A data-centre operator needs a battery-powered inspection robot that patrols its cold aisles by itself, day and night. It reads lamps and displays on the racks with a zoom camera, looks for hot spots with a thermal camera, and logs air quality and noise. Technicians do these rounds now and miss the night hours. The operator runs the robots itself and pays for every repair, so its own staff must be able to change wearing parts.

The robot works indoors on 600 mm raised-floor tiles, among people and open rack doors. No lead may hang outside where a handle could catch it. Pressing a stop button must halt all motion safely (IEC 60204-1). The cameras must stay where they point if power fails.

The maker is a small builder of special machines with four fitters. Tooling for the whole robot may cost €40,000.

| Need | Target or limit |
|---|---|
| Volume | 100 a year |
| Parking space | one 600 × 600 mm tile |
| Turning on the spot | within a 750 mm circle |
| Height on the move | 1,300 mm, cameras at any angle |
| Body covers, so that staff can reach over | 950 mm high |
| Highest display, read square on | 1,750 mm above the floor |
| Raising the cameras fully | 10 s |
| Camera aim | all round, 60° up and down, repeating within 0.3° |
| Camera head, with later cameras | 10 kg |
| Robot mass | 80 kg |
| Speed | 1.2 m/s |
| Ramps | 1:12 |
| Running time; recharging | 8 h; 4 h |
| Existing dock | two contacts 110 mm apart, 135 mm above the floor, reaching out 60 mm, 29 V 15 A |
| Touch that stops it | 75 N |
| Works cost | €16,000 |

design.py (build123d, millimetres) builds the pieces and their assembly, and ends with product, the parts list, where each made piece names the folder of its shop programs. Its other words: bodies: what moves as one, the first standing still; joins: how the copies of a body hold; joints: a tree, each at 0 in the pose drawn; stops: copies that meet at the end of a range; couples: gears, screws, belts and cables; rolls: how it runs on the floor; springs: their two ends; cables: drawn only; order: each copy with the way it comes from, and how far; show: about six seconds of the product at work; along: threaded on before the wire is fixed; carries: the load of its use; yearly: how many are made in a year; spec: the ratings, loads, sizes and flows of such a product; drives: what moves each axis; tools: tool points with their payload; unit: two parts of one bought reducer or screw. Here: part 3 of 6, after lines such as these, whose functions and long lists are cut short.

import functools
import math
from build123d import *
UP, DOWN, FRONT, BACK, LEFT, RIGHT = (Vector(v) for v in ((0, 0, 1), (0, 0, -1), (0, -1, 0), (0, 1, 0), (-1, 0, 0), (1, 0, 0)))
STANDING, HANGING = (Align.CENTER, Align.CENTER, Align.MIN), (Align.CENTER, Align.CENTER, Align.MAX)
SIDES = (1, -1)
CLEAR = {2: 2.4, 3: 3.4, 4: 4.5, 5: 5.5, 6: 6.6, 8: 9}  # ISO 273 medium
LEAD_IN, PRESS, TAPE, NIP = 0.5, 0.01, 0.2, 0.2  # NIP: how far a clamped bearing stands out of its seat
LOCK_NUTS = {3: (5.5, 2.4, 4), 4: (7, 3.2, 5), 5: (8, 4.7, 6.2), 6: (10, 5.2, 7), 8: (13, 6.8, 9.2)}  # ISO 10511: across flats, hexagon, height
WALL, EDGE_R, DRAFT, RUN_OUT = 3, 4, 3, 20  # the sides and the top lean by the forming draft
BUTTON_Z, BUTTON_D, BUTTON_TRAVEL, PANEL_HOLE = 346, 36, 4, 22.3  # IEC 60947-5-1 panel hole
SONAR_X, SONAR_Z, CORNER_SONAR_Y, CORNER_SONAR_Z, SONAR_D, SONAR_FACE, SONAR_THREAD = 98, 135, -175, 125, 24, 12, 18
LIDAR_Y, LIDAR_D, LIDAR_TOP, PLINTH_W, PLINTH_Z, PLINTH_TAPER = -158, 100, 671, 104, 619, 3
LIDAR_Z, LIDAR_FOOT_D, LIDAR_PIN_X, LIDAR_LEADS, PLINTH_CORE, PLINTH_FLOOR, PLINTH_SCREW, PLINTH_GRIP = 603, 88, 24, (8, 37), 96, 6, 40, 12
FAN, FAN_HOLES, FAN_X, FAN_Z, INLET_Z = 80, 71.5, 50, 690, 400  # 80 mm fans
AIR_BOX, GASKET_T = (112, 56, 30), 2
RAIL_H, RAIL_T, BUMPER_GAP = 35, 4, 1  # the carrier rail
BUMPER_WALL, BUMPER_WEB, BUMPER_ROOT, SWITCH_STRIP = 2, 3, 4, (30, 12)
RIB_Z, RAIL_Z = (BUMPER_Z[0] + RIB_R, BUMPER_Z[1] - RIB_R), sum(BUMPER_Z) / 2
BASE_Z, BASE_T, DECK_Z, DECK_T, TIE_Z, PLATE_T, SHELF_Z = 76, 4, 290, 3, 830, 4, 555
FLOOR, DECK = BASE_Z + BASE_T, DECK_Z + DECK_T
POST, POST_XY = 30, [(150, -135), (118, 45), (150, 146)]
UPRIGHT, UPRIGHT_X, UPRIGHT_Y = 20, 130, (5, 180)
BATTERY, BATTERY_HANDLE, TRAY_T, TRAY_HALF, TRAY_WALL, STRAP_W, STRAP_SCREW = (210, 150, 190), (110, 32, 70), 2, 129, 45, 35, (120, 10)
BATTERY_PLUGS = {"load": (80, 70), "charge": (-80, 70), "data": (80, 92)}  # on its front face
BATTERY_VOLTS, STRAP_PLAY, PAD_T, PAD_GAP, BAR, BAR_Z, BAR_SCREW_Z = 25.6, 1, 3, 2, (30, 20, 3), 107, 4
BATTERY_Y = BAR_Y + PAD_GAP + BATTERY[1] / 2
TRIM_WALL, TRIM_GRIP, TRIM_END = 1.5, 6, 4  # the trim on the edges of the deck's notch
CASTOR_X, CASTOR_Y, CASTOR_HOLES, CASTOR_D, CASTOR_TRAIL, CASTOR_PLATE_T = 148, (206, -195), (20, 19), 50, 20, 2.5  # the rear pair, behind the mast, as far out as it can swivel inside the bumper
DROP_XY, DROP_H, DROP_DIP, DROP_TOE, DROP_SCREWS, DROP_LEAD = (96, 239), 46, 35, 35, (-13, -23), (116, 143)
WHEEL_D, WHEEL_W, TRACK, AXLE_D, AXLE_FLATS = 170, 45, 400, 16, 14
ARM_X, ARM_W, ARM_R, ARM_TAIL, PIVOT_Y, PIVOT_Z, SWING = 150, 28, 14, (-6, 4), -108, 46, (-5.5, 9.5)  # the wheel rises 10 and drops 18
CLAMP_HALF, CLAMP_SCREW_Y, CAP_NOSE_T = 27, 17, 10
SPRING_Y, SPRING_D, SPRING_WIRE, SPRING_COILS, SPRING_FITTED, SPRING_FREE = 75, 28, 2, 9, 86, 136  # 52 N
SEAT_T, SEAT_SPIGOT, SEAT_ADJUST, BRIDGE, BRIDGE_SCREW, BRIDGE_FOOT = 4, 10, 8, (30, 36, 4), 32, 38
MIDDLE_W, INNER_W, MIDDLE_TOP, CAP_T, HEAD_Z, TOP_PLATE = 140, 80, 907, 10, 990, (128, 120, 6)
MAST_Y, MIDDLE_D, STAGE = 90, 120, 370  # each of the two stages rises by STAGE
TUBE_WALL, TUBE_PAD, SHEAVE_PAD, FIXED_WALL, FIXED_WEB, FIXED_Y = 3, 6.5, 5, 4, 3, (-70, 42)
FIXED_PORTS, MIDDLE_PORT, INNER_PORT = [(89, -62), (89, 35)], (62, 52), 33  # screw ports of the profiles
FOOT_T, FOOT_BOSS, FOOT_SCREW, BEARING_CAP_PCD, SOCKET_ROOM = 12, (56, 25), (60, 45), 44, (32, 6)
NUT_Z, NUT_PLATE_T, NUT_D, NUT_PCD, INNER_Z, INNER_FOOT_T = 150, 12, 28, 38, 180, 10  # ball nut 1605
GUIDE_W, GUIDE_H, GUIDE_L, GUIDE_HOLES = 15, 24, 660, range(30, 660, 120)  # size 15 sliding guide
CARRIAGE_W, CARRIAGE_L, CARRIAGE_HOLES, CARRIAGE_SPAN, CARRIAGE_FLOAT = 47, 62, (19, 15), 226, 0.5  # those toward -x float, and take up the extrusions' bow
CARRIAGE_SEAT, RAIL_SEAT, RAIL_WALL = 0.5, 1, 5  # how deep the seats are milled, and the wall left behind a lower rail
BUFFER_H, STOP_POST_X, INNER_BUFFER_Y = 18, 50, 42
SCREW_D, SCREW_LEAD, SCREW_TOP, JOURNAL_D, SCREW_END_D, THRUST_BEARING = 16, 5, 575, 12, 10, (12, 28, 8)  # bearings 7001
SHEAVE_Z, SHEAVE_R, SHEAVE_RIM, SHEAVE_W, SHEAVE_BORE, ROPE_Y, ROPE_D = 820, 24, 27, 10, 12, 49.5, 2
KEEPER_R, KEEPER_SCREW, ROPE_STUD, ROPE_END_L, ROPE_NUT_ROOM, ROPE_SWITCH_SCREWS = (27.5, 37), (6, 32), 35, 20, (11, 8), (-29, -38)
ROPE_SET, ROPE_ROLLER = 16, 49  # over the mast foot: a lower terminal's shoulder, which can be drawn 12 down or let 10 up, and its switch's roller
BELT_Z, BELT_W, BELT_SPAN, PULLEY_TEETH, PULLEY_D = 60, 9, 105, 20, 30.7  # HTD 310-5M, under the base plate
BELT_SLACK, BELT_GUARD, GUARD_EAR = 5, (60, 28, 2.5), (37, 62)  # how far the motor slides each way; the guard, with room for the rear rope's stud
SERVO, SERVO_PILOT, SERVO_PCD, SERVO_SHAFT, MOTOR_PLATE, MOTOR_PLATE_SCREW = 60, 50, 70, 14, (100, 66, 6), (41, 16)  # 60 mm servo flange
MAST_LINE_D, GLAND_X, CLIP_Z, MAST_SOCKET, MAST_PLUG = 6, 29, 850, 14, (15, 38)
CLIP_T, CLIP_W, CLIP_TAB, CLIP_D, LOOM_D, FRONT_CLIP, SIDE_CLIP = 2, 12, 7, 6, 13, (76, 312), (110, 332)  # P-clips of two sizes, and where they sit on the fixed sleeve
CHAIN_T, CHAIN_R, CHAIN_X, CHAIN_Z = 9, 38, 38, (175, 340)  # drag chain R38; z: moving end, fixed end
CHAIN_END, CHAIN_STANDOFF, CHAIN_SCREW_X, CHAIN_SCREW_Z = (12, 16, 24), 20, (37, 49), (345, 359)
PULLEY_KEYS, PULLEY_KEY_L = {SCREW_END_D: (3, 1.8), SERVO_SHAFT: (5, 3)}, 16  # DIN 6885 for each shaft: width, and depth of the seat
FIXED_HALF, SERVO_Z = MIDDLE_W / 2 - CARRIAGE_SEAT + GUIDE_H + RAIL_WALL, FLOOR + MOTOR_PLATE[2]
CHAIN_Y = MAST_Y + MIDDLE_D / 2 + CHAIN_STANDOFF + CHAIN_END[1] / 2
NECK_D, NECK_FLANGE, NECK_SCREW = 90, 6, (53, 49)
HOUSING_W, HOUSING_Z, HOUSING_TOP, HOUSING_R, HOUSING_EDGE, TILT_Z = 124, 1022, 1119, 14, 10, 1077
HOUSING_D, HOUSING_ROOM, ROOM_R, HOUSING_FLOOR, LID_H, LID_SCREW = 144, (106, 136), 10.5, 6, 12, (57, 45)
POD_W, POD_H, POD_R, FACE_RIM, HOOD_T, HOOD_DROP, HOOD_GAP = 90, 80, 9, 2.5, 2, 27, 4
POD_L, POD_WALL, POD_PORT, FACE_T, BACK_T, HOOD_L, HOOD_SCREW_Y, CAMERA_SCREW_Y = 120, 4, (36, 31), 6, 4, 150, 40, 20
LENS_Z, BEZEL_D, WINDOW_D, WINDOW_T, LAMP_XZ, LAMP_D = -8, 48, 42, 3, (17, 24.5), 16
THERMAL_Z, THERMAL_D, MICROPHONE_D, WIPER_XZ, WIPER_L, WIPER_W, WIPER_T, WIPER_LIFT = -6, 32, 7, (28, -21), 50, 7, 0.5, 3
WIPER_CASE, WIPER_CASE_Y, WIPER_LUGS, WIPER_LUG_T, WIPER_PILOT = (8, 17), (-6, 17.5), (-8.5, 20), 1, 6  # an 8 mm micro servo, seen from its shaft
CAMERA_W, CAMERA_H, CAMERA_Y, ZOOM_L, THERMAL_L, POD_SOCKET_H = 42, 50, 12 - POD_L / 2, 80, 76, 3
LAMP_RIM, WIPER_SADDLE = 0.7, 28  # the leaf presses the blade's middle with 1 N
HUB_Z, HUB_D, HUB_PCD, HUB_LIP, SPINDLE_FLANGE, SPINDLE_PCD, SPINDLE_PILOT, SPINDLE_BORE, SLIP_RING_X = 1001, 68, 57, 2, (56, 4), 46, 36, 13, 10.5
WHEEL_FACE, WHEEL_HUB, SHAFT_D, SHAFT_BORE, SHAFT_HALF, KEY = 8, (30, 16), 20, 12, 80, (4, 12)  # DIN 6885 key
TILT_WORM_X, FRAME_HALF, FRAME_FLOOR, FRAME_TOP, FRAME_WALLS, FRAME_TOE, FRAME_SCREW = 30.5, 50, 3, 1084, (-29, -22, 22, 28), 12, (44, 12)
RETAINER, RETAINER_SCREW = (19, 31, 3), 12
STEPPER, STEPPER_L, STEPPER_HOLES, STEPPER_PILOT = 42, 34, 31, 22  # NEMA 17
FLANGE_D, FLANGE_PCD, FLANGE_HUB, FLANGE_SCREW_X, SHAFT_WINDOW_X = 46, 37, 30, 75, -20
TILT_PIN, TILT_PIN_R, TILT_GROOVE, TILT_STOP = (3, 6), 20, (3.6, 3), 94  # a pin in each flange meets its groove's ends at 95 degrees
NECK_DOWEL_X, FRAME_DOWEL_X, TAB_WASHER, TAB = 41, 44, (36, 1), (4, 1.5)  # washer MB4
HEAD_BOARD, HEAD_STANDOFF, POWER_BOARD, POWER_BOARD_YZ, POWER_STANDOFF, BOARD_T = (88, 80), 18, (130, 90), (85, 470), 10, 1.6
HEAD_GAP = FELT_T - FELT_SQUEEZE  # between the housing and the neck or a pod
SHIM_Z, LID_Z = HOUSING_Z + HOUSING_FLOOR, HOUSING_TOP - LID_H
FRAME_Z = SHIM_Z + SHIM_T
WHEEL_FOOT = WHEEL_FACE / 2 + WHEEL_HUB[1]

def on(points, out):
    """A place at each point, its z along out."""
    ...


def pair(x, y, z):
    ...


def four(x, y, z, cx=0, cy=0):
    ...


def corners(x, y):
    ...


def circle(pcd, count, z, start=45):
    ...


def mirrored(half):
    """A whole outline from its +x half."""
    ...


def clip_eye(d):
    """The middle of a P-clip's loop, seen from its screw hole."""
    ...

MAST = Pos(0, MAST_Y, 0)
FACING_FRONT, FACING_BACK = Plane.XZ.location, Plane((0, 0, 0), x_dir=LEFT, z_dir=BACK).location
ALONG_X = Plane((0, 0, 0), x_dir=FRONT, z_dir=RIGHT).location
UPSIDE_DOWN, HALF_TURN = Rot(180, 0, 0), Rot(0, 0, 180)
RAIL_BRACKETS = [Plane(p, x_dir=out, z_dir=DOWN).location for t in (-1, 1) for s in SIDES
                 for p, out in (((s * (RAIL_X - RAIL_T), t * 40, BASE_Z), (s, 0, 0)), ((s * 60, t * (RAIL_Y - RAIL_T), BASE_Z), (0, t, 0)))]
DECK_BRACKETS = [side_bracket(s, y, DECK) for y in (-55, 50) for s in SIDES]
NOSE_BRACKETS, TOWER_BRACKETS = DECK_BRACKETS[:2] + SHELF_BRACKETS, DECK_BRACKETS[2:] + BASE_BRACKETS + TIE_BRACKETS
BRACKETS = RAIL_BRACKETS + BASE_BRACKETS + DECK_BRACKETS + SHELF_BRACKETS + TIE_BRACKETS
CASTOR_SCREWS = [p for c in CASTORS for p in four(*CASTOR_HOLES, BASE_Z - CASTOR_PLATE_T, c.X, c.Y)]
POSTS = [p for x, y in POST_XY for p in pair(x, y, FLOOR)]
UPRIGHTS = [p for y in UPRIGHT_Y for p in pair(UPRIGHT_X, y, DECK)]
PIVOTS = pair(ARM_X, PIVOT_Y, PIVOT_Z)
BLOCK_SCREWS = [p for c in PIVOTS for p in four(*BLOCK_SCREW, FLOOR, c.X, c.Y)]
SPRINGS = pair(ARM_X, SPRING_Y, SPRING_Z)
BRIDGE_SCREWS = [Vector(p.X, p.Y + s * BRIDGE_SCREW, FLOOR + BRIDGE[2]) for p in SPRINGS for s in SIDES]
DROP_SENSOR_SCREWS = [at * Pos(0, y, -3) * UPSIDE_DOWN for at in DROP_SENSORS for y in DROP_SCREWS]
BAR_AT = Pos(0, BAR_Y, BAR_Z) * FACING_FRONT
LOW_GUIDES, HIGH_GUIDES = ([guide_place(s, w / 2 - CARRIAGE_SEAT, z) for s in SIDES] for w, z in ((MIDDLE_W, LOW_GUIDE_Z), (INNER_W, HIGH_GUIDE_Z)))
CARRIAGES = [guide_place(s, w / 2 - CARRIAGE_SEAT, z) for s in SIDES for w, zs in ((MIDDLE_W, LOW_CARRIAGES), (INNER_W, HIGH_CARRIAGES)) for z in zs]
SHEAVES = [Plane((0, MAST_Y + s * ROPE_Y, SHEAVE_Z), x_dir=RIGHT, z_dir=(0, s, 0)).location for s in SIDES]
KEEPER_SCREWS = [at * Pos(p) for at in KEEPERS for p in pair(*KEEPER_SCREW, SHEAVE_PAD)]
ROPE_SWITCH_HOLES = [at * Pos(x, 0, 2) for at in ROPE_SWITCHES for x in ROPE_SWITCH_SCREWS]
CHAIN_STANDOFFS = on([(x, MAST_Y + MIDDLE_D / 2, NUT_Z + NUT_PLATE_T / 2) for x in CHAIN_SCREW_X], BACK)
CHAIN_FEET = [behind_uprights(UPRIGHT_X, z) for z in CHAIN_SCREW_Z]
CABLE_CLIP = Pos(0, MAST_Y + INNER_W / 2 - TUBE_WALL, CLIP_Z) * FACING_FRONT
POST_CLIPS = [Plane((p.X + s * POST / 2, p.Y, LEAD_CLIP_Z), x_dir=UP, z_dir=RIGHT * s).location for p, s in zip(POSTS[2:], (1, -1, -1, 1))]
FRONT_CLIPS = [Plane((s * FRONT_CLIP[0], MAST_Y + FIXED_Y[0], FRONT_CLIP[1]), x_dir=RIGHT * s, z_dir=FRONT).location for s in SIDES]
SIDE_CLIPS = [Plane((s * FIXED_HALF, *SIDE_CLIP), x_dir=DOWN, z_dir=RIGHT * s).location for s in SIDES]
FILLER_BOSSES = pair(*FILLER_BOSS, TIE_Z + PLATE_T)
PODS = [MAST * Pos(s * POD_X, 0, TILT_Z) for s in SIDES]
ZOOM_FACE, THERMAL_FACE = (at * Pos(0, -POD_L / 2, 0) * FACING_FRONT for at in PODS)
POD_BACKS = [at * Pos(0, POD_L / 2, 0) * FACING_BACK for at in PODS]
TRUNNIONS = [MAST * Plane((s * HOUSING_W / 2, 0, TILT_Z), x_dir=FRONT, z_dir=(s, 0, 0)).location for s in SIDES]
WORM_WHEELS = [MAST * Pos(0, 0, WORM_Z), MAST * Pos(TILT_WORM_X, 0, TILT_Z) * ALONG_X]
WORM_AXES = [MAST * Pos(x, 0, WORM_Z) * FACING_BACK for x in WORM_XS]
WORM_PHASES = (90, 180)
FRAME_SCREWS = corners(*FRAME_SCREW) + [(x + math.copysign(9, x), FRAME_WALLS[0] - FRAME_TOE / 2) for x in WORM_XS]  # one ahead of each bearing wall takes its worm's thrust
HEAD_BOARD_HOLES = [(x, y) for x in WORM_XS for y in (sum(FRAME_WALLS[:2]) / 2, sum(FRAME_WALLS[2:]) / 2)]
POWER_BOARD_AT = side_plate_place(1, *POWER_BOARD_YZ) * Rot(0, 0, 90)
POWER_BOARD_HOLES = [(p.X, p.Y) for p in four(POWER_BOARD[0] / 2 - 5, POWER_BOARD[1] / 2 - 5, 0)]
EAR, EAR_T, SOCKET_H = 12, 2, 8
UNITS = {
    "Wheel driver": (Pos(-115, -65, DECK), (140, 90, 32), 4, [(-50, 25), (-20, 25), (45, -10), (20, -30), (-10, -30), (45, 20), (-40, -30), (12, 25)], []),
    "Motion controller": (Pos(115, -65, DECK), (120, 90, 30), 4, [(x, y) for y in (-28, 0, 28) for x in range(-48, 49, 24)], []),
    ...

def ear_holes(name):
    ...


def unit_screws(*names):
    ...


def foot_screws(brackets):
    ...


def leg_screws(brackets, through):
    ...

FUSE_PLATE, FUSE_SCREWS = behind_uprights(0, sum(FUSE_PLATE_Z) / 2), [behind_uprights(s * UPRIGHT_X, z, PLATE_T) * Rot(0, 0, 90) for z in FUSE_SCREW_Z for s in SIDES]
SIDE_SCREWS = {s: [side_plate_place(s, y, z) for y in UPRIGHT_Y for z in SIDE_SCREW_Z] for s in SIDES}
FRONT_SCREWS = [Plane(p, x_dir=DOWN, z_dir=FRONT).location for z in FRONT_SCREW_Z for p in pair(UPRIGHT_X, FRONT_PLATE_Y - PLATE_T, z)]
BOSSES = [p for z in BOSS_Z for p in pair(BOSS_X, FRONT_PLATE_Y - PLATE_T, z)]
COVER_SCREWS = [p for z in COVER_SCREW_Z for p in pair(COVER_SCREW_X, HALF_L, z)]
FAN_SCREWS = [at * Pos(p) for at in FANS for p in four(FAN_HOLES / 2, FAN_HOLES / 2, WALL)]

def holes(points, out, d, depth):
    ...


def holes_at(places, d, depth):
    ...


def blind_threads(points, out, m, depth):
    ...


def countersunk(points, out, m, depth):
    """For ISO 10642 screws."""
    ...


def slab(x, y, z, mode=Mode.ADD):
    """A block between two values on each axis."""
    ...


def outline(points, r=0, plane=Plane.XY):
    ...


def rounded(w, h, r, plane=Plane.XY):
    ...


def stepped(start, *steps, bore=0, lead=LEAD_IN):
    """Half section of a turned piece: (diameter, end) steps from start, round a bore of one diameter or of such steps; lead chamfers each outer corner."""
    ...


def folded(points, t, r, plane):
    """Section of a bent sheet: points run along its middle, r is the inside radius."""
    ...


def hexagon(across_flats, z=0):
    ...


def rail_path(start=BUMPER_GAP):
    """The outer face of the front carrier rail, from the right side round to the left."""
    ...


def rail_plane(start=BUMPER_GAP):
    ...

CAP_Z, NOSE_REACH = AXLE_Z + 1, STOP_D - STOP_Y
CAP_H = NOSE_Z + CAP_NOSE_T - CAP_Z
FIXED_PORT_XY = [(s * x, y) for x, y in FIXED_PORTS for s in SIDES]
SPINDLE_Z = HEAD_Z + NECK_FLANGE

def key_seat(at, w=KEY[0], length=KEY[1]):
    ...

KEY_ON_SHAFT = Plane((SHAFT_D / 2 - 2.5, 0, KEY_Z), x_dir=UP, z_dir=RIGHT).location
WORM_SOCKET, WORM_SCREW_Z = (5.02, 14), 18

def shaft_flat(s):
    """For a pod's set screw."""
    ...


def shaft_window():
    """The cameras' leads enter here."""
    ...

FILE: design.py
@functools.cache
def make_tilt_shaft():
    with BuildPart() as shaft:
        revolve(stepped(-SHAFT_HALF, (SHAFT_D - 0.01, SHAFT_HALF), bore=SHAFT_BORE), Axis.Z)
        extrude(key_seat(Pos(0, 0, TILT_WORM_X) * KEY_ON_SHAFT), KEY[0], mode=Mode.SUBTRACT)
        for cut in (*map(shaft_flat, SIDES), shaft_window()):
            extrude(cut, SHAFT_D, mode=Mode.SUBTRACT)
    return shaft.part


@functools.cache
def make_pod_flange():
    """Its origin is the face that bears on the tilt bearing's inner ring."""
    with BuildPart() as flange:
        revolve(stepped(0, (SHAFT_D + 3.5, 0.5), (FLANGE_D, HEAD_GAP), (FLANGE_HUB - 0.04, SHAFT_HALF - HOUSING_W / 2), bore=SHAFT_D + 0.02), Axis.Z)
        countersunk(circle(FLANGE_PCD, 4, 0.5), DOWN, 3, HEAD_GAP)
        holes([(FLANGE_HUB / 2, 0, FLANGE_SCREW_X - HOUSING_W / 2)], RIGHT, 4, FLANGE_HUB / 2)
        holes([(TILT_PIN_R, 0, HEAD_GAP)], UP, TILT_PIN[0] - PRESS, HEAD_GAP)
    return flange.part


def pod_section(plane=Plane.XY):
    x, y, (px, py) = POD_W / 2 - POD_WALL, POD_H / 2 - POD_WALL, POD_PORT
    quarter = [(x, py - 4), (px - 1.7, py - 4), (px - 4, py - 1.7), (px - 4, y)]
    with BuildSketch(plane) as s:
        RectangleRounded(POD_W, POD_H, POD_R)
        add(outline(mirrored([(a, -b) for a, b in quarter[::-1]] + quarter)), mode=Mode.SUBTRACT)
        with Locations(*corners(*POD_PORT)):
            Circle(1.65, mode=Mode.SUBTRACT)
    return s.sketch


@functools.cache
def make_pod_body():
    """Its origin is on the tilt axis; the shaft comes in from -x."""
    with BuildPart() as pod:
        extrude(pod_section(Plane.XZ), POD_L / 2, both=True)
        for s in SIDES:
            holes([(x, s * POD_L / 2, z) for x, z in corners(*POD_PORT)], BACK * s, 4, 12)
        holes([(-POD_W / 2, 0, 0)], LEFT, FLANGE_HUB, POD_WALL)
        holes([(-POD_W / 2, p.X, p.Y) for p in circle(FLANGE_PCD, 4, 0)], LEFT, 3, POD_WALL)
        holes([(0, s * HOOD_SCREW_Y, POD_H / 2) for s in SIDES], UP, 3, POD_WALL)
        countersunk([(0, s * CAMERA_SCREW_Y, -POD_H / 2) for s in SIDES], DOWN, 3, POD_WALL)
    return pod.part


def face_plate():
    extrude(rounded(POD_W - 2 * FACE_RIM, POD_H - 2 * FACE_RIM, POD_R - FACE_RIM), FACE_T)
    countersunk(four(*POD_PORT, FACE_T), UP, 4, FACE_T)


@functools.cache
def make_zoom_face():
    with BuildPart() as face:
        face_plate()
        holes([(0, LENS_Z, FACE_T)], UP, BEZEL_D, WINDOW_T)
        holes([(0, LENS_Z, FACE_T)], UP, WINDOW_D - 6, FACE_T)
        holes(pair(*LAMP_XZ, FACE_T), UP, LAMP_D - 2, FACE_T)
        holes(pair(*LAMP_XZ, FACE_T), UP, LAMP_D + 0.2, LAMP_RIM)  # the lamps lie flush, under the wiper
        holes([(*WIPER_XZ, FACE_T)], UP, WIPER_PILOT, FACE_T)
        blind_threads([(WIPER_XZ[0], WIPER_XZ[1] + y, 0) for y in WIPER_LUGS], DOWN, 2, 3.6)
    return face.part


@functools.cache
def make_thermal_face():
    with BuildPart() as face:
        face_plate()
        holes([(0, THERMAL_Z, FACE_T)], UP, THERMAL_D + 0.4, WINDOW_T)
        holes([(0, THERMAL_Z, FACE_T)], UP, THERMAL_D - 5, FACE_T)
        holes([(0, LAMP_XZ[1], FACE_T)], UP, MICROPHONE_D, FACE_T)
    return face.part


@functools.cache
def make_lens_bezel():
    with BuildPart() as bezel:
        revolve(stepped(0, (BEZEL_D - 0.1, WINDOW_T), bore=WINDOW_D + 0.4, lead=0.3), Axis.Z)
    return bezel.part


@functools.cache
def make_pod_back():
    with BuildPart() as back:
        extrude(rounded(POD_W, POD_H, POD_R), BACK_T)
        countersunk(four(*POD_PORT, BACK_T), UP, 4, BACK_T)
    return back.part


@functools.cache
def make_pod_hood():
    t, x = HOOD_T, POD_W / 2 + HOOD_GAP + HOOD_T / 2
    with BuildPart() as hood:
        extrude(folded([(4 - POD_W / 2, t / 2), (x, t / 2), (x, t - HOOD_DROP)], t, POD_R + 1, Plane.XZ), HOOD_L / 2, both=True)
        holes([(0, s * HOOD_SCREW_Y, t) for s in SIDES], UP, CLEAR[3], t)
    return hood.part


@functools.cache
def make_wiper_arm():
    """A leaf spring."""
    with BuildPart() as arm:
        with BuildSketch():
            with Locations((0, WIPER_L / 2 - 1)):
                RectangleRounded(WIPER_W, WIPER_L + 2, 1.5)
            Circle(4.5)
        extrude(amount=WIPER_T)
        with BuildSketch():  # for the flat on the motor's shaft
            Circle(1.65)
            with Locations((0, -0.5)):
                Rectangle(4, 3.3, mode=Mode.INTERSECT)
        extrude(amount=WIPER_T, mode=Mode.SUBTRACT)
    return arm.part


def bare_board(size, hole_places):
    with BuildPart() as board:
        extrude(rounded(*size, 3), BOARD_T)
        holes([(x, y, BOARD_T) for x, y in hole_places], UP, 3.2, BOARD_T)
    return board.part


@functools.cache
def make_head_board():
    return bare_board(HEAD_BOARD, HEAD_BOARD_HOLES)


@functools.cache
def make_power_board():
    return bare_board(POWER_BOARD, POWER_BOARD_HOLES)


# Bought parts, to their catalogue sizes

def turned(start, *steps, bore=0, lead=0):
    with BuildPart() as part:
        revolve(stepped(start, *steps, bore=bore, lead=lead), Axis.Z)
    return part.part


@functools.cache
def make_screw(standard, m, length):
    r = m / 2
    cap_r, button_r, button_h = {2: 1.9, 3: 2.75, 4: 3.5, 5: 4.25, 6: 5, 8: 6.5}[m], {2: 1.75, 3: 2.85, 4: 3.8, 5: 4.75, 6: 5.25, 8: 7}[m], 0.55 * m
    head = {"ISO4762": [(r, 0), (cap_r, 0), (cap_r, 0.9 * m), (0.9 * cap_r, m)],
            "ISO7380": [(r, 0), (button_r, 0), (button_r, 0.15 * button_h), (0.9 * button_r, 0.4 * button_h), (0.45 * button_r, button_h)],
            "ISO10642": [(r, -0.62 * m), (1.12 * m, 0)],
            "ISO4026": [(r, 0)]}[standard]
    top = head[-1][1]
    with BuildPart() as screw:
        revolve(outline([(0, -length), (r - 0.1 * m, -length), (r, 0.1 * m - length), *head, (0, top)], plane=Plane.XZ), Axis.Z)
        extrude(hexagon({"ISO4762": 0.8, "ISO4026": 0.5}.get(standard, 0.62) * m, top), -0.4 * m, mode=Mode.SUBTRACT)
    return screw.part


@functools.cache
def make_nut(m, across_flats, height):
    with BuildPart() as nut:
        extrude(hexagon(across_flats), height)
        holes([(0, 0, height)], UP, m, height)
    return nut.part


@functools.cache
def make_lock_nut(m):
    across_flats, hexagon_h, height = LOCK_NUTS[m]
    with BuildPart() as nut:
        extrude(hexagon(across_flats), hexagon_h)
        Cylinder(0.45 * across_flats, height, align=STANDING)
        holes([(0, 0, height)], UP, m, height)
    return nut.part


@functools.cache
def make_journal_nut():  # GUK 12 x 1; its nose bears on the inner ring
    return turned(0, (17, 1), (21, 7.6), bore=JOURNAL_D)


@functools.cache
def make_ring(bore, outside, width):
    return turned(0, (outside, width), bore=bore)


def bearing_rings(bore, outside, width):
    middle = bore + 0.32 * (outside - bore)
    return make_ring(bore, middle, width), make_ring(middle + 0.1, outside, width)


@functools.cache
def make_insert():  # heat-set, M4 x 8
    return turned(-8, (5, 0), bore=4)


@functools.cache
def make_e_clip():  # DIN 6799 10
    with BuildPart() as clip:
        revolve(stepped(0, (20, 1.2), bore=10, lead=0), Axis.Z)
        extrude(outline([(0, -4.1), (4, -4.1), (11, -5), (11, 5), (4, 4.1), (0, 4.1)]), 1.2, mode=Mode.SUBTRACT)
    return clip.part


@functools.cache
def make_standoff(m, across_flats, length, stud):
    with BuildPart() as standoff:
        extrude(hexagon(across_flats), length)
        Cylinder(m / 2, stud, align=HANGING)
        holes([(0, 0, length)], UP, m, 2 * m + 1)
    return standoff.part


@functools.cache
def make_slot_nut(m, slot):
    """z = 0 is the profile's face."""
    half = {6: [(2.8, -5.7), (5.1, -3.3), (5.1, -1.8), (2.9, -1.8), (2.9, -0.6)], 8: [(4.2, -8.5), (7.6, -5.1), (7.6, -2.2), (3.9, -2.2), (3.9, -0.8)]}[slot]
    with BuildPart() as nut:
        extrude(outline(mirrored(half), plane=Plane.YZ), slot - 1, both=True)
        holes([(0, 0, 0)], UP, m, slot + 1)
    return nut.part


@functools.cache
def make_dowel(d, length):  # ISO 2338
    return turned(0, (d, length), lead=0.1 * d)


@functools.cache
def make_spindle_nut():  # KM4
    with BuildPart() as nut:
        revolve(stepped(0, (32, 6), bore=SHAFT_D, lead=0), Axis.Z)
        with PolarLocations(16, 4):
            Box(4, TAB[0], 6, align=STANDING, mode=Mode.SUBTRACT)
    return nut.part


@functools.cache
def make_tab_washer():  # MB4; one outer tab is bent into a slot of the nut
    (outside, t), (w, reach) = TAB_WASHER, TAB
    with BuildPart() as washer:
        with BuildSketch():
            Circle(13)
            with PolarLocations(outside / 2 - 3, 11):
                Rectangle(6, w - 0.2)
            Circle(SHAFT_D / 2 + 0.05, mode=Mode.SUBTRACT)
            with Locations((-SHAFT_D / 2, 0)):
                Rectangle(2 * reach, w - 0.1)
        extrude(amount=t)
    return washer.part


@functools.cache
def make_buffer():
    return turned(-4, (4, 0), (15, BUFFER_H))


@functools.cache
def make_grommet(bore, hole, lip, plate):
    """The lip is pushed through the hole."""
    return turned(-2, (lip, 0), (hole, plate), (2 * hole - bore, plate + 2), bore=bore)


@functools.cache
def make_gland():  # M12 x 1.5
    with BuildPart() as gland:
        revolve(stepped(-8, (12, 5.5), (16.7, 22), lead=0), Axis.Z)
        extrude(hexagon(15), 3.5)
        holes([(0, 0, 22)], UP, 7, 30)
    return gland.part


@functools.cache
def make_cable_clip(d):
    """A P-clip; its origin is its screw hole, and the cable runs along y."""
    eye = clip_eye(d)
    with BuildPart() as clip:
        slab((-5, eye.position.X), (-CLIP_W / 2, CLIP_W / 2), (0, CLIP_T))
        with Locations(eye * FACING_FRONT):
            Cylinder(eye.position.Z, CLIP_W)
            Cylinder(d / 2 + 0.1, CLIP_W, mode=Mode.SUBTRACT)
        holes([(0, 0, CLIP_T)], UP, CLEAR[4], CLIP_T)
    return clip.part


@functools.cache
def make_edge_trim(length):
    """The deck's edge runs along x, and the deck lies toward -y; the lips are 0.2 closer than it is thick."""
    with BuildPart() as trim:
        slab((-length / 2, length / 2), (-TRIM_GRIP, TRIM_WALL), (-TRIM_WALL, DECK_T + TRIM_WALL))
        fillet(trim.edges().filter_by(Axis.X).group_by(Axis.Y)[-1], TRIM_WALL)
        slab((-length / 2, length / 2), (-TRIM_GRIP, 0), (0.1, DECK_T - 0.1), Mode.SUBTRACT)
    return trim.part


def chain_end(x, z):
    w, d, h = CHAIN_END
    slab((x - w / 2, x + w / 2), (CHAIN_Y - d / 2, CHAIN_Y + d / 2), (z, z + h))
    holes([(x, CHAIN_Y, z + h)], UP, MAST_LINE_D + 1, h)


@functools.cache
def make_moving_chain_end():
    (w, d, _), z = CHAIN_END, CHAIN_Z[0]
    with BuildPart() as bracket:
        chain_end(CHAIN_X, z)
        slab((CHAIN_SCREW_X[0] - 5, CHAIN_SCREW_X[1] + 5), (CHAIN_Y - d / 2, CHAIN_Y - d / 2 + EAR_T), (NUT_Z, z + 10))
        holes_at([at * Pos(0, 0, CHAIN_STANDOFF + EAR_T) for at in CHAIN_STANDOFFS], CLEAR[4], EAR_T)
    return bracket.part


@functools.cache
def make_fixed_chain_end():
    (w, d, h), x, z, face = CHAIN_END, CHAIN_X + 2 * CHAIN_R, CHAIN_Z[1], UPRIGHT_Y[1] + UPRIGHT / 2
    with BuildPart() as bracket:
        chain_end(x, z)
        slab((x - w / 2, x + w / 2), (CHAIN_Y + d / 2, face), (z, z + h))
        slab((x - w / 2, UPRIGHT_X + 7), (face, face + EAR_T), (z, z + h))
        holes_at([at * Pos(0, 0, EAR_T) for at in CHAIN_FEET], CLEAR[4], EAR_T)
    return bracket.part

@functools.cache
def make_rope_switch():
    """Its roller leans on the rope, which runs up the z axis, and swings in when that goes slack."""
    with BuildPart() as switch:
        slab((-24, -12), (-5, 5), (0, 30))
        slab((-42, -24), (-5, 5), (0, 2))
        extrude(outline([(-15, 30), (-13, 30), (-3, ROPE_ROLLER), (-5, ROPE_ROLLER)], plane=Plane.XZ), 2, both=True)
        with Locations(Pos(-3 - ROPE_D / 2, 0, ROPE_ROLLER) * FACING_FRONT):
            Cylinder(3, 6)
        holes([(x, 0, 2) for x in ROPE_SWITCH_SCREWS], UP, CLEAR[3], 2)
    return switch.part


@functools.cache
def make_hub_stator():
    """The wheel's axis is z, and the axle points to -z."""
    end = ARM_X - ARM_W / 2 - 2 - TRACK / 2
    with BuildPart() as stator:
        revolve(stepped(end, (AXLE_D, -WHEEL_W / 2 - 6), (20, -14), (124, 14), (20, 18), bore=[(9, -20), (0, 18)], lead=0), Axis.Z)
        for s in SIDES:
            slab((-AXLE_D, AXLE_D), (s * AXLE_FLATS / 2, s * AXLE_D), (end, end + ARM_W + 4), Mode.SUBTRACT)
    return stator.part


@functools.cache
def make_hub_rotor():
    half = WHEEL_W / 2
    return turned(-half, (140, half), bore=[(20.1, -14.2), (126, 14.2), (20.1, 18.5), (0, half)], lead=1)


@functools.cache
def make_tyre():
    with BuildPart() as tyre:
        Cylinder(WHEEL_D / 2, WHEEL_W)
        fillet(tyre.edges().filter_by(GeomType.CIRCLE), 9)
        Cylinder(70, WHEEL_W, mode=Mode.SUBTRACT)
    return tyre.part


@functools.cache
def make_castor_plate():
    with BuildPart() as plate:
        extrude(rounded(2 * CASTOR_HOLES[0] + 14, 2 * CASTOR_HOLES[1] + 14, 6), -CASTOR_PLATE_T)
        revolve(stepped(-17, (16, -14.1), (10, -5.9), (32, -CASTOR_PLATE_T), lead=0), Axis.Z)
        holes(four(*CASTOR_HOLES, 0), UP, CLEAR[6], CASTOR_PLATE_T)
    return plate.part


@functools.cache
def make_castor_fork():
    axle = CASTOR_D / 2 - BASE_Z
    with BuildPart() as fork:
        revolve(stepped(-14, (36, -6), bore=10.1, lead=0), Axis.Z)
        for s in SIDES:
            extrude(outline([(-12, -13), (12, -13), (CASTOR_TRAIL + 8, axle + 4), (CASTOR_TRAIL + 8, axle - 7), (CASTOR_TRAIL - 8, axle - 7)], 3, Plane.YZ.offset(s * 11.5)), 1.25, both=True)
        with Locations(Pos(0, CASTOR_TRAIL, axle) * ALONG_X):
            Cylinder(3, 28)
    return fork.part


@functools.cache
def make_castor_wheel():
    return turned(-10, (CASTOR_D, 10), bore=6.1, lead=2)


@functools.cache
def make_battery():
    (w, d, h), (span, reach, z) = BATTERY, BATTERY_HANDLE
    with BuildPart() as battery:
        extrude(rounded(w, d, 6), h)
        fillet(battery.edges().group_by(Axis.Z)[0] + battery.edges().group_by(Axis.Z)[-1], 3)
        for x, height in BATTERY_PLUGS.values():
            slab((x - 9, x + 9), (-d / 2 - SOCKET_H, -d / 2), (height - 6, height + 6))
        extrude(folded(mirrored([(span / 2, -d / 2), (span / 2, -d / 2 - reach)]), 6, 6, Plane.XY.offset(z)), 8, both=True)
    return battery.part


ANTENNA_SOCKETS = pair(35, UNITS["Router"][1][1] / 2, 14)  # SMA, 1/4-36 UNS


@functools.cache
def make_unit(name):
    _, (w, d, h), _, on_lid, in_front = UNITS[name]
    with BuildPart() as unit:
        extrude(rounded(w, d, 3), h)
        extrude(rounded(w + 2 * EAR, d - 4, 2), EAR_T)
        holes(ear_holes(name), UP, CLEAR[3], EAR_T)
        for x, y in on_lid:
            slab((x - 6, x + 6), (y - 5, y + 5), (h, h + SOCKET_H))
        for x, z in in_front:
            slab((x - 7, x + 7), (-d / 2 - SOCKET_H, -d / 2), (z - 5, z + 5))
        if name == "Router":
            holes(ANTENNA_SOCKETS, BACK, 6.35, 6)
        if name == "Computer":  # cooling fins
            with Locations((0, 0, h)):
                with GridLocations(9, 0, 10, 1):
                    Box(5, d, 5, align=HANGING, mode=Mode.SUBTRACT)
    return unit.part


@functools.cache
def make_antenna():
    return turned(-5, (6.35, 0), (9, 18), (7, 70), lead=0.5)


@functools.cache
def make_fan():
    with BuildPart() as fan:
        extrude(rounded(FAN, FAN, 4), -25)
        holes([(0, 0, 0)], UP, FAN - 4, 25)
        holes(four(FAN_HOLES / 2, FAN_HOLES / 2, 0), UP, CLEAR[4], 25)
        Cylinder(16, 24, align=HANGING)
        Box(FAN - 2, 4, 2, align=HANGING)
        with Locations((0, 0, -13)):
            with PolarLocations(25, 7):
                Box(22, 20, 1.5, rotation=(40, 0, 0))
    return fan.part


@functools.cache
def make_sonar():
    with BuildPart() as sonar:
        revolve(stepped(-24, (SONAR_THREAD, 0), (SONAR_D, 2)), Axis.Z)
        revolve(stepped(1, (SONAR_FACE + 2, 2), bore=SONAR_FACE, lead=0), Axis.Z, mode=Mode.SUBTRACT)  # the gap round its membrane
    return sonar.part


@functools.cache
def make_drop_sensor():
    """It looks toward +y and down."""
    with BuildPart() as sensor:
        extrude(outline([(-7, 0), (-7, -DROP_H), (7 - 12 * math.tan(math.radians(DROP_DIP)), -DROP_H), (7, 12 - DROP_H), (7, 0)], plane=Plane.YZ), 8, both=True)
        slab((-8, 8), (DROP_SCREWS[1] - 6, -7), (-3, 0))
        holes([(0, y, 0) for y in DROP_SCREWS], UP, CLEAR[4], 3)
    return sensor.part


@functools.cache
def make_switch_strip():
    (w, t), z = SWITCH_STRIP, RAIL_Z
    with BuildPart() as strip:
        sweep(outline([(0, z - w / 2), (t, z - w / 2 + 1), (t, z + w / 2 - 1), (0, z + w / 2)], plane=rail_plane(10)), rail_path(10))
    return strip.part


@functools.cache
def make_button_body():
    return turned(-45, (22, 0), (BUTTON_D + 2, 2), (26, 8), bore=[(0, -16), (16, -4), (12.1, 8)])


@functools.cache
def make_button_head():
    with BuildPart() as head:
        revolve(stepped(-8, (15.9, -4), (12, 8 + BUTTON_TRAVEL), (BUTTON_D, 22), lead=0), Axis.Z)
        fillet(head.edges().group_by(Axis.Z)[-1], 6)
    return head.part


@functools.cache
def make_panel_part():
    """Main switch, button or charging socket for a 22 mm hole."""
    return turned(-40, (22, 0), (30, 4), (20, 10), lead=0.5)


@functools.cache
def make_lidar_body():
    base, top = PLINTH_Z - LIDAR_Z + 0.5, LIDAR_TOP - LIDAR_Z
    with BuildPart() as lidar:
        revolve(stepped(0, (LIDAR_FOOT_D, base), (LIDAR_D, base + 11), (76, top - 10), (LIDAR_D - 3, top), bore=[(6.35, 10), (0, top)], lead=1), Axis.Z)  # 1/4-20 UNC
        with Locations(*pair(LIDAR_PIN_X, 0, 0)):
            Cylinder(1.98, 4, align=HANGING)
    return lidar.part


@functools.cache
def make_lidar_window():
    low, top = PLINTH_Z - LIDAR_Z + 11.5, LIDAR_TOP - LIDAR_Z - 10
    with BuildPart() as window:
        revolve(outline([(39, low), (LIDAR_D / 2 - 7, low), (LIDAR_D / 2 - 3, top), (39, top)], plane=Plane.XZ), Axis.Z)
    return window.part


@functools.cache
def make_lidar_screw():
    with BuildPart() as screw:
        revolve(stepped(-12.7, (6.35, 0), (9.5, 6.35)), Axis.Z)
        extrude(hexagon(4.8, 6.35), -3, mode=Mode.SUBTRACT)
    return screw.part


@functools.cache
def make_speaker():
    w, d, _ = AIR_BOX
    with BuildPart() as speaker:
        extrude(rounded(w, d, 6), 24)
        extrude(rounded(w - 14, d - 14, 20), 5, mode=Mode.SUBTRACT)
    return speaker.part


@functools.cache
def make_block(w, d, h):
    with BuildPart() as block:
        Box(w, d, h, align=STANDING)
    return block.part


def guide_section(play, lift):
    half, top = GUIDE_W / 2 + play, GUIDE_H
    return outline(mirrored([(half, top - 15 - lift), (half, top - 12 + lift), (half - 2, top - 11 + lift), (half - 2, top - 8 - lift), (half, top - 7 - lift), (half, top)]), plane=Plane.XZ)


@functools.cache
def make_guide_rail():
    """z = 0 is the carriages' mounting face; the rail is tapped from below."""
    with BuildPart() as rail:
        extrude(guide_section(0, 0), GUIDE_L, dir=BACK)
        holes([(0, y, GUIDE_H) for y in GUIDE_HOLES], UP, 5, 11)
    return rail.part


@functools.cache
def make_carriage(lift):
    with BuildPart() as carriage:
        Box(CARRIAGE_W, 40, 10, align=STANDING)
        with Locations((0, 0, 1)):
            Box(30, CARRIAGE_L, GUIDE_H - 5.3, align=STANDING)
        extrude(guide_section(0.03, lift), CARRIAGE_L, both=True, mode=Mode.SUBTRACT)
        holes(four(*CARRIAGE_HOLES, 10), UP, 4.3, 10)
    return carriage.part


BEARING_TOP = FLOOR + FOOT_BOSS[1] + NIP
BEARING_Z = BEARING_TOP - 2 * THRUST_BEARING[2]
PULLEY_HALF, PULLEY_HUB = BELT_W / 2 + 2.5, 8


def pulley_key(d):
    """Where the key of a shaft lies, seen from its pulley."""
    return Plane((0, d / 2 - PULLEY_KEYS[d][1], -6), x_dir=UP, z_dir=BACK).location


def pulley_key_seat(d, origin):
    w = PULLEY_KEYS[d][0]
    extrude(key_seat(Pos(0, 0, BELT_Z - origin) * UPSIDE_DOWN * pulley_key(d), w, PULLEY_KEY_L), w, mode=Mode.SUBTRACT)


@functools.cache
def make_ball_screw():
    """Its origin is the shoulder on the bearings; the journal ends in M12 x 1, and the pulley sits beyond it."""
    end = BELT_Z - PULLEY_HALF - BEARING_TOP
    with BuildPart() as screw:
        revolve(stepped(end, (SCREW_END_D, FLOOR - BEARING_TOP), (JOURNAL_D, 0), (SCREW_D, SCREW_TOP - BEARING_TOP)), Axis.Z)
        slab((SCREW_END_D / 2 - 1, SCREW_D), (-8, 8), (end, end + 2 * PULLEY_HALF + PULLEY_HUB), Mode.SUBTRACT)
        pulley_key_seat(SCREW_END_D, BEARING_TOP)
    return screw.part


@functools.cache
def make_ball_nut():
    with BuildPart() as nut:
        revolve(stepped(-10, (48, 0), (NUT_D - 0.05, 32), bore=SCREW_D + 0.1), Axis.Z)
        for s in SIDES:
            slab((s * 20, s * 25), (-25, 25), (-10, 0), Mode.SUBTRACT)
        holes(circle(NUT_PCD, 4, 0), UP, CLEAR[5], 10)
    return nut.part


@functools.cache
def make_pulley(bore):
    """Its origin is the middle of its teeth; the hub lies toward -z."""
    hub, (key, sunk) = -PULLEY_HALF - PULLEY_HUB, PULLEY_KEYS[bore]
    with BuildPart() as pulley:
        revolve(stepped(hub, (24, -PULLEY_HALF), (36, 1.5 - PULLEY_HALF), (PULLEY_D, PULLEY_HALF - 1.5), (36, PULLEY_HALF), bore=bore + 0.02, lead=0), Axis.Z)
        with PolarLocations(PULLEY_D / 2 - 0.5, PULLEY_TEETH):
            Cylinder(1.6, 2 * PULLEY_HALF - 3, mode=Mode.SUBTRACT)
        holes([(12, 0, hub + PULLEY_HUB / 2)], RIGHT, 4, 12)
        slab((-key / 2, key / 2), (0, bore / 2 - sunk + key + 0.2), (hub, PULLEY_HALF), Mode.SUBTRACT)
    return pulley.part


@functools.cache
def make_belt():
    with BuildPart() as belt:
        with BuildSketch():
            SlotCenterToCenter(BELT_SPAN, PULLEY_D + 3.6, rotation=90)
            SlotCenterToCenter(BELT_SPAN, PULLEY_D, rotation=90, mode=Mode.SUBTRACT)
        extrude(amount=BELT_W / 2, both=True)
    return belt.part


@functools.cache
def make_servo():
    with BuildPart() as servo:
        extrude(rounded(SERVO, SERVO, 3), 128)
        holes(circle(SERVO_PCD + 8, 4, 128), UP, 19, 121)
        holes(circle(SERVO_PCD, 4, 7), UP, CLEAR[5], 7)
        Cylinder(SERVO_PILOT / 2, 3, align=HANGING)
        holes([(0, 0, -3)], DOWN, SERVO_SHAFT + 0.1, 8)
        with Locations((0, 0, 5)):
            Cylinder(15.1, 60.2, align=STANDING, mode=Mode.SUBTRACT)
        with Locations((-12, 0, 128), (12, 0, 128)):  # power and brake; encoder
            Cylinder(7, SOCKET_H, align=STANDING)
    return servo.part


@functools.cache
def make_servo_rotor():
    with BuildPart() as rotor:
        revolve(stepped(-30, (SERVO_SHAFT, 5.1), (30, 65.1)), Axis.Z)
        slab((SERVO_SHAFT / 2 - 1, SERVO_SHAFT), (-8, 8), (-30, -5), Mode.SUBTRACT)
        pulley_key_seat(SERVO_SHAFT, SERVO_Z)
    return rotor.part


@functools.cache
def make_rope_end():
    """Swaged terminal with an M4 stud; a spanner holds its flats while the nut is turned."""
    with BuildPart() as terminal:
        revolve(stepped(-ROPE_STUD, (4, 0), (6, ROPE_END_L), lead=0), Axis.Z)
        for s in SIDES:
            slab((s * 2.5, s * 4), (-4, 4), (2, 9), Mode.SUBTRACT)
    return terminal.part


@functools.cache
def make_stepper():
    """The shaft points to -z; the socket sits on the side toward +y."""
    with BuildPart() as motor:
        Box(STEPPER, STEPPER, STEPPER_L, align=STANDING)
        chamfer(motor.edges().filter_by(Axis.Z), 4)
        Cylinder(STEPPER_PILOT / 2 - 0.03, 2, align=HANGING)
        holes(four(STEPPER_HOLES / 2, STEPPER_HOLES / 2, 0), DOWN, 3, 5)
        holes([(0, 0, -2)], DOWN, 5.1, 8)
        with Locations((0, 0, 6)):
            Cylinder(11.1, 18.2, align=STANDING, mode=Mode.SUBTRACT)
        slab((-7, 7), (STEPPER / 2, STEPPER / 2 + 5), (STEPPER_L - 11, STEPPER_L - 3))
    return motor.part


@functools.cache
def make_stepper_rotor():
    with BuildPart() as rotor:
        revolve(stepped(-16, (5, 6.1), (22, 24.1), lead=0.3), Axis.Z)
        slab((2, 3), (-3, 3), (-16, -4), Mode.SUBTRACT)
    return rotor.part


@functools.cache
def make_key(w, length):
    with BuildPart() as key:
        with BuildSketch():
            SlotOverall(length - 0.1, w - 0.02)
        extrude(amount=w)
    return key.part


@functools.cache
def make_slip_ring():
    with BuildPart() as ring:
        revolve(stepped(-2 - MAST_SOCKET, (12, -2), (28, 0), (12.5, 26), bore=[(0, 10), (9.1, 24), (7.1, 26)], lead=0), Axis.Z)
        holes(pair(SLIP_RING_X, 0, 0), UP, CLEAR[3], 2)
    return ring.part


@functools.cache
def make_mast_plug():
    """M12 x 1; its origin is the end of the socket."""
    d, length = MAST_PLUG
    return turned(8 - length, (9, 18 - length), (d, 8), bore=[(0, 0), (12, 8)])


@functools.cache
def make_slip_rotor():
    return turned(10.1, (9, 23.9), (7, 31))


CAMERA_FLOOR = POD_WALL - POD_H / 2


@functools.cache
def make_camera(length, lens_z, lens_d, sockets):
    """Its origin is the pod's."""
    rear = CAMERA_Y + length
    with BuildPart() as camera:
        slab((-CAMERA_W / 2, CAMERA_W / 2), (CAMERA_Y, rear), (CAMERA_FLOOR, CAMERA_FLOOR + CAMERA_H))
        with Locations(Pos(0, CAMERA_Y, lens_z) * FACING_FRONT):
            Cylinder(lens_d / 2, 11, align=STANDING)
        for x, z, w in sockets:
            slab((x - w / 2, x + w / 2), (rear, rear + POD_SOCKET_H), (z - 2.5, z + 2.5))
        holes([(0, s * CAMERA_SCREW_Y, CAMERA_FLOOR) for s in SIDES], DOWN, 3, 6)
    return camera.part


@functools.cache
def make_lamp():
    return turned(-12, (LAMP_D - 2.1, 0), (LAMP_D, LAMP_RIM - 0.1))


@functools.cache
def make_wiper_motor():
    """Its potentiometer gives the angle, so the pulse from the head board sets both ends of the sweep, and the parked place."""
    w, h = WIPER_CASE
    with BuildPart() as motor:
        slab((-w / 2, w / 2), WIPER_CASE_Y, (-h, 0))
        slab((1 - w / 2, w / 2 - 1), (WIPER_LUGS[0] - 2.5, WIPER_LUGS[1] + 2.5), (-WIPER_LUG_T, 0))
        holes([(0, y, 0) for y in WIPER_LUGS], UP, CLEAR[2], WIPER_LUG_T)
        slab((-2.5, 2.5), (-4, 4), (-h - POD_SOCKET_H, -h))  # keyed socket
        Cylinder(WIPER_PILOT / 2 - 0.05, FACE_T, align=STANDING)
        holes([(0, 0, FACE_T)], UP, 4.05, FACE_T + 4)
    return motor.part


@functools.cache
def make_wiper_shaft():
    seat_z = FACE_T + WIPER_LIFT
    with BuildPart() as shaft:
        revolve(stepped(-3.9, (4, seat_z), (3, seat_z + 6.5), lead=0), Axis.Z)
        slab((-2, 2), (1.05, 2), (seat_z, seat_z + 7), Mode.SUBTRACT)
    return shaft.part


@functools.cache
def make_wiper_blade():
    """It hangs on the arm by a saddle at its middle; its lip presses 0.3 into the face, which bends the arm."""
    with BuildPart() as blade:
        extrude(outline(mirrored([(0.4, -0.3 - WIPER_LIFT), (2, -1.5), (2, -0.7)]), plane=Plane.XZ.offset(-WIPER_SADDLE)), WIPER_L / 2 - 5, both=True)
        slab((-2, 2), (WIPER_SADDLE - 2, WIPER_SADDLE + 2), (-0.7, 0))
    return blade.part


# Screws: standard, thread, length, places. Those without a lock nut get medium threadlocker, but for the shells' and the boards'

def shifted(places, z):
    return [at * Pos(0, 0, z) for at in places]


def on_mast(points, out):
    return [MAST * at for at in on(points, out)]


def at_height(points, z):
    return [Vector(p[0], p[1], z) for p in map(tuple, points)]


def within(places, points, out=UP):
    return [at * spot for at in places for spot in on(points, out)]


SCREW_PULLEY, MOTOR_PULLEY = (MAST * Pos(0, y, BELT_Z) * UPSIDE_DOWN for y in (0, BELT_SPAN))
SERVO_AT = MAST * Pos(0, BELT_SPAN, SERVO_Z)
WORMS = [at * Rot(0, 0, phase) for at, phase in zip(WORM_AXES, WORM_PHASES)]
STEPPERS, STEPPER_ROTORS = shifted(WORM_AXES, FRAME_WALLS[3]), shifted(WORMS, FRAME_WALLS[3])
WIPER = ZOOM_FACE * Pos(*WIPER_XZ, 0)
TAPPED_BRACKETS = [at for at in BRACKETS if not any(at is other for other in DECK_BRACKETS)]
SCREWS = {
    "Castor screw": ("ISO7380", 6, 16, on(CASTOR_SCREWS, DOWN)),
    "Post foot screw": ("ISO7380", 8, 20, on(at_height(POSTS, BASE_Z), DOWN)),
    "Deck screw": ("ISO7380", 8, 20, on(at_height(POSTS, DECK), UP)),
    "Bracket screw": ("ISO7380", 4, 8, foot_screws(TAPPED_BRACKETS)),
    "Deck bracket screw": ("ISO7380", 4, 14, foot_screws(DECK_BRACKETS)),
    "Bumper rail screw": ("ISO10642", 4, 8, leg_screws(RAIL_BRACKETS, RAIL_T)),
    "Nose screw": ("ISO7380", 4, 8, leg_screws(NOSE_BRACKETS, WALL)),
    "Tower screw": ("ISO7380", 4, 8, leg_screws(TOWER_BRACKETS, WALL)),
    "Drop sensor screw": ("ISO7380", 4, 8, DROP_SENSOR_SCREWS),
    "Pivot block screw": ("ISO4762", 6, 16, on(BLOCK_SCREWS, UP)),
    "Axle screw": ("ISO4762", 8, 40, on([(p.X, s * CLAMP_SCREW_Y, CAP_Z + CAP_H) for p in PIVOTS for s in SIDES], UP)),
    "Spring screw": ("ISO4026", 8, 40, on([p + UP * (SPRING_FITTED - SEAT_SPIGOT + 40) for p in SPRINGS], UP)),
    "Seat screw": ("ISO10642", 8, 25, on(at_height(SPRINGS, PIVOT_Z + ARM_TAIL[0]), DOWN)),
    "Bridge screw": ("ISO4762", 5, 8, on(BRIDGE_SCREWS, UP)),
    "Bar screw": ("ISO7380", 6, 10, [BAR_AT * Pos(p) * Rot(0, 0, 90) for p in pair(POST_XY[0][0], BAR_SCREW_Z, BAR[2])]),
    "Strap screw": ("ISO4762", 4, 8, on(four(*STRAP_SCREW, FLOOR + 2 * TRAY_T, 0, BATTERY_Y), UP)),
    "Upright foot screw": ("ISO7380", 5, 16, on(at_height(UPRIGHTS, DECK_Z), DOWN)),
    "Upright top screw": ("ISO7380", 5, 16, on(at_height(UPRIGHTS, TIE_Z + PLATE_T), UP)),
    "Plate screw": ("ISO7380", 4, 8, SIDE_SCREWS[1] + SIDE_SCREWS[-1] + FRONT_SCREWS + FUSE_SCREWS),
    "Unit screw": ("ISO4762", 3, 6, unit_screws(*UNITS)),
    "Board screw": ("ISO4762", 3, 6, within([POWER_BOARD_AT], at_height(POWER_BOARD_HOLES, POWER_STANDOFF + BOARD_T)) + on_mast(at_height(HEAD_BOARD_HOLES, FRAME_TOP + HEAD_STANDOFF + BOARD_T), UP)),
    "Panel screw": ("ISO4762", 4, 10, on([p + BACK * PLATE_T for p in BOSSES], BACK)),
    "Cover screw": ("ISO7380", 4, 12, shifted(on(COVER_SCREWS, BACK), WALL)),
    "Fan screw": ("ISO7380", 4, 35, FAN_SCREWS),
    "Plinth screw": ("ISO4762", 4, 16, on(four(PLINTH_SCREW, PLINTH_SCREW, SHELF_Z + PLINTH_GRIP, 0, LIDAR_Y), UP)),
    "Filler screw": ("ISO4762", 4, 12, on(at_height(FILLER_BOSSES, TIE_Z), DOWN)),
    "Mast foot screw": ("ISO4762", 6, 16, on_mast(four(*FOOT_SCREW, BASE_Z), DOWN)),
    "Fixed sleeve screw": ("ISO4762", 6, 20, on_mast(at_height(FIXED_PORT_XY, FLOOR + 7), DOWN)),
    "Tie screw": ("ISO7380", 6, 20, on_mast(at_height(FIXED_PORT_XY, TIE_Z + PLATE_T), UP)),
    "Bearing cap screw": ("ISO7380", 4, 12, on_mast(circle(BEARING_CAP_PCD, 4, BEARING_TOP + PLATE_T), UP)),
    "Low rail screw": ("ISO7380", 5, 12, within(LOW_GUIDES, [(0, y, GUIDE_H + RAIL_WALL) for y in GUIDE_HOLES])),
    "High rail screw": ("ISO10642", 5, 16, within(HIGH_GUIDES, [(0, y, GUIDE_H + TUBE_PAD) for y in GUIDE_HOLES])),
    "Carriage screw": ("ISO4762", 4, 16, within(CARRIAGES, four(*CARRIAGE_HOLES, 10))),
    "Ball nut screw": ("ISO4762", 5, 20, on_mast(circle(NUT_PCD, 4, NUT_Z - 10), DOWN)),
    "Nut plate screw": ("ISO4762", 5, 16, on_mast(four(*MIDDLE_PORT, NUT_Z + 6), DOWN)),
    "Sleeve cap screw": ("ISO10642", 5, 20, on_mast(four(*MIDDLE_PORT, MIDDLE_TOP), UP)),
    "Inner foot screw": ("ISO10642", 5, 20, on_mast(four(INNER_PORT, INNER_PORT, INNER_Z), DOWN)),
    "Top plate screw": ("ISO10642", 5, 16, on_mast(four(INNER_PORT, INNER_PORT, HEAD_Z), UP)),
    "Sheave screw": ("ISO10642", 5, 16, shifted(SHEAVES, MIDDLE_D / 2 - ROPE_Y)),
    "Servo screw": ("ISO4762", 5, 12, within([SERVO_AT], circle(SERVO_PCD, 4, 7))),
    "Motor plate screw": ("ISO4762", 5, 10, on_mast(four(*MOTOR_PLATE_SCREW, BASE_Z, 0, BELT_SPAN), DOWN)),
    "Guard screw": ("ISO7380", 4, 8, on_mast(pair(*GUARD_EAR, BASE_Z - BASE_T), DOWN)),
    "Keeper screw": ("ISO10642", 4, 12, KEEPER_SCREWS),
    "Rope switch screw": ("ISO4762", 3, 10, ROPE_SWITCH_HOLES),
    "Chain screw": ("ISO7380", 4, 6, shifted(CHAIN_STANDOFFS, CHAIN_STANDOFF + EAR_T) + shifted(CHAIN_FEET, EAR_T)),
    "High clip screw": ("ISO10642", 4, 12, within([CABLE_CLIP], [(0, 0, -TUBE_WALL)], DOWN)),
    "Post clip screw": ("ISO7380", 4, 8, shifted(POST_CLIPS, CLIP_T)),
    "Sleeve clip screw": ("ISO7380", 4, 6, shifted(FRONT_CLIPS + SIDE_CLIPS, CLIP_T)),
    "Pulley screw": ("ISO4026", 4, 6, [at * on([(d / 2 + 5, 0, -PULLEY_HALF - PULLEY_HUB / 2)], RIGHT)[0] for at, d in ((SCREW_PULLEY, SCREW_END_D), (MOTOR_PULLEY, SERVO_SHAFT))]),
    "Neck screw": ("ISO7380", 6, 12, on_mast(four(*NECK_SCREW, HEAD_Z + NECK_FLANGE), UP)),
    "Spindle screw": ("ISO10642", 4, 10, on_mast(circle(SPINDLE_PCD, 4, HEAD_Z, 0), DOWN)),
    "Slip ring screw": ("ISO7380", 3, 6, on_mast(pair(SLIP_RING_X, 0, SPINDLE_Z - 5), DOWN)),
    "Hub screw": ("ISO4762", 3, 20, on_mast(circle(HUB_PCD, 4, HUB_Z + 6, 0), DOWN)),
    "Worm frame screw": ("ISO4762", 4, 8, on_mast(at_height(FRAME_SCREWS, FRAME_Z + FRAME_FLOOR), UP)),
    "Stepper screw": ("ISO4762", 3, 10, within(STEPPERS, four(STEPPER_HOLES / 2, STEPPER_HOLES / 2, FRAME_WALLS[2] - FRAME_WALLS[3]), DOWN)),
    "Retainer screw": ("ISO4762", 3, 12, within(WORM_AXES, [(0, s * RETAINER_SCREW, FRAME_WALLS[0]) for s in SIDES], DOWN)),
    "Worm screw": ("ISO4026", 3, 3, within(WORMS, [(5, 0, WORM_SCREW_Z)], RIGHT)),
    "Tilt wheel screw": ("ISO4026", 4, 5, within(WORM_WHEELS[1:], [(0, -SHAFT_D / 2 - 5, 4 - WHEEL_FOOT)], FRONT)),
    "Lid screw": ("ISO4762", 3, 10, on_mast(four(*LID_SCREW, LID_Z + 3), UP)),
    "Flange screw": ("ISO10642", 3, 8, within(TRUNNIONS, circle(FLANGE_PCD, 4, 0.5), DOWN)),
    "Pod set screw": ("ISO4026", 4, 6, within(TRUNNIONS, [(SHAFT_D / 2 + 5, 0, FLANGE_SCREW_X - HOUSING_W / 2)], RIGHT)),
    "Face screw": ("ISO10642", 4, 16, within([ZOOM_FACE, THERMAL_FACE], four(*POD_PORT, FACE_T))),
    "Wiper screw": ("ISO4762", 2, 4, within([WIPER], [(0, y, -WIPER_LUG_T) for y in WIPER_LUGS], DOWN)),
    "Pod back screw": ("ISO10642", 4, 12, within(POD_BACKS, four(*POD_PORT, BACK_T))),
    "Hood screw": ("ISO7380", 3, 6, within(PODS, [(0, s * HOOD_SCREW_Y, POD_H / 2 + HOOD_T) for s in SIDES])),
    "Camera screw": ("ISO10642", 3, 8, within(PODS, [(0, s * CAMERA_SCREW_Y, -POD_H / 2) for s in SIDES], DOWN)),
}
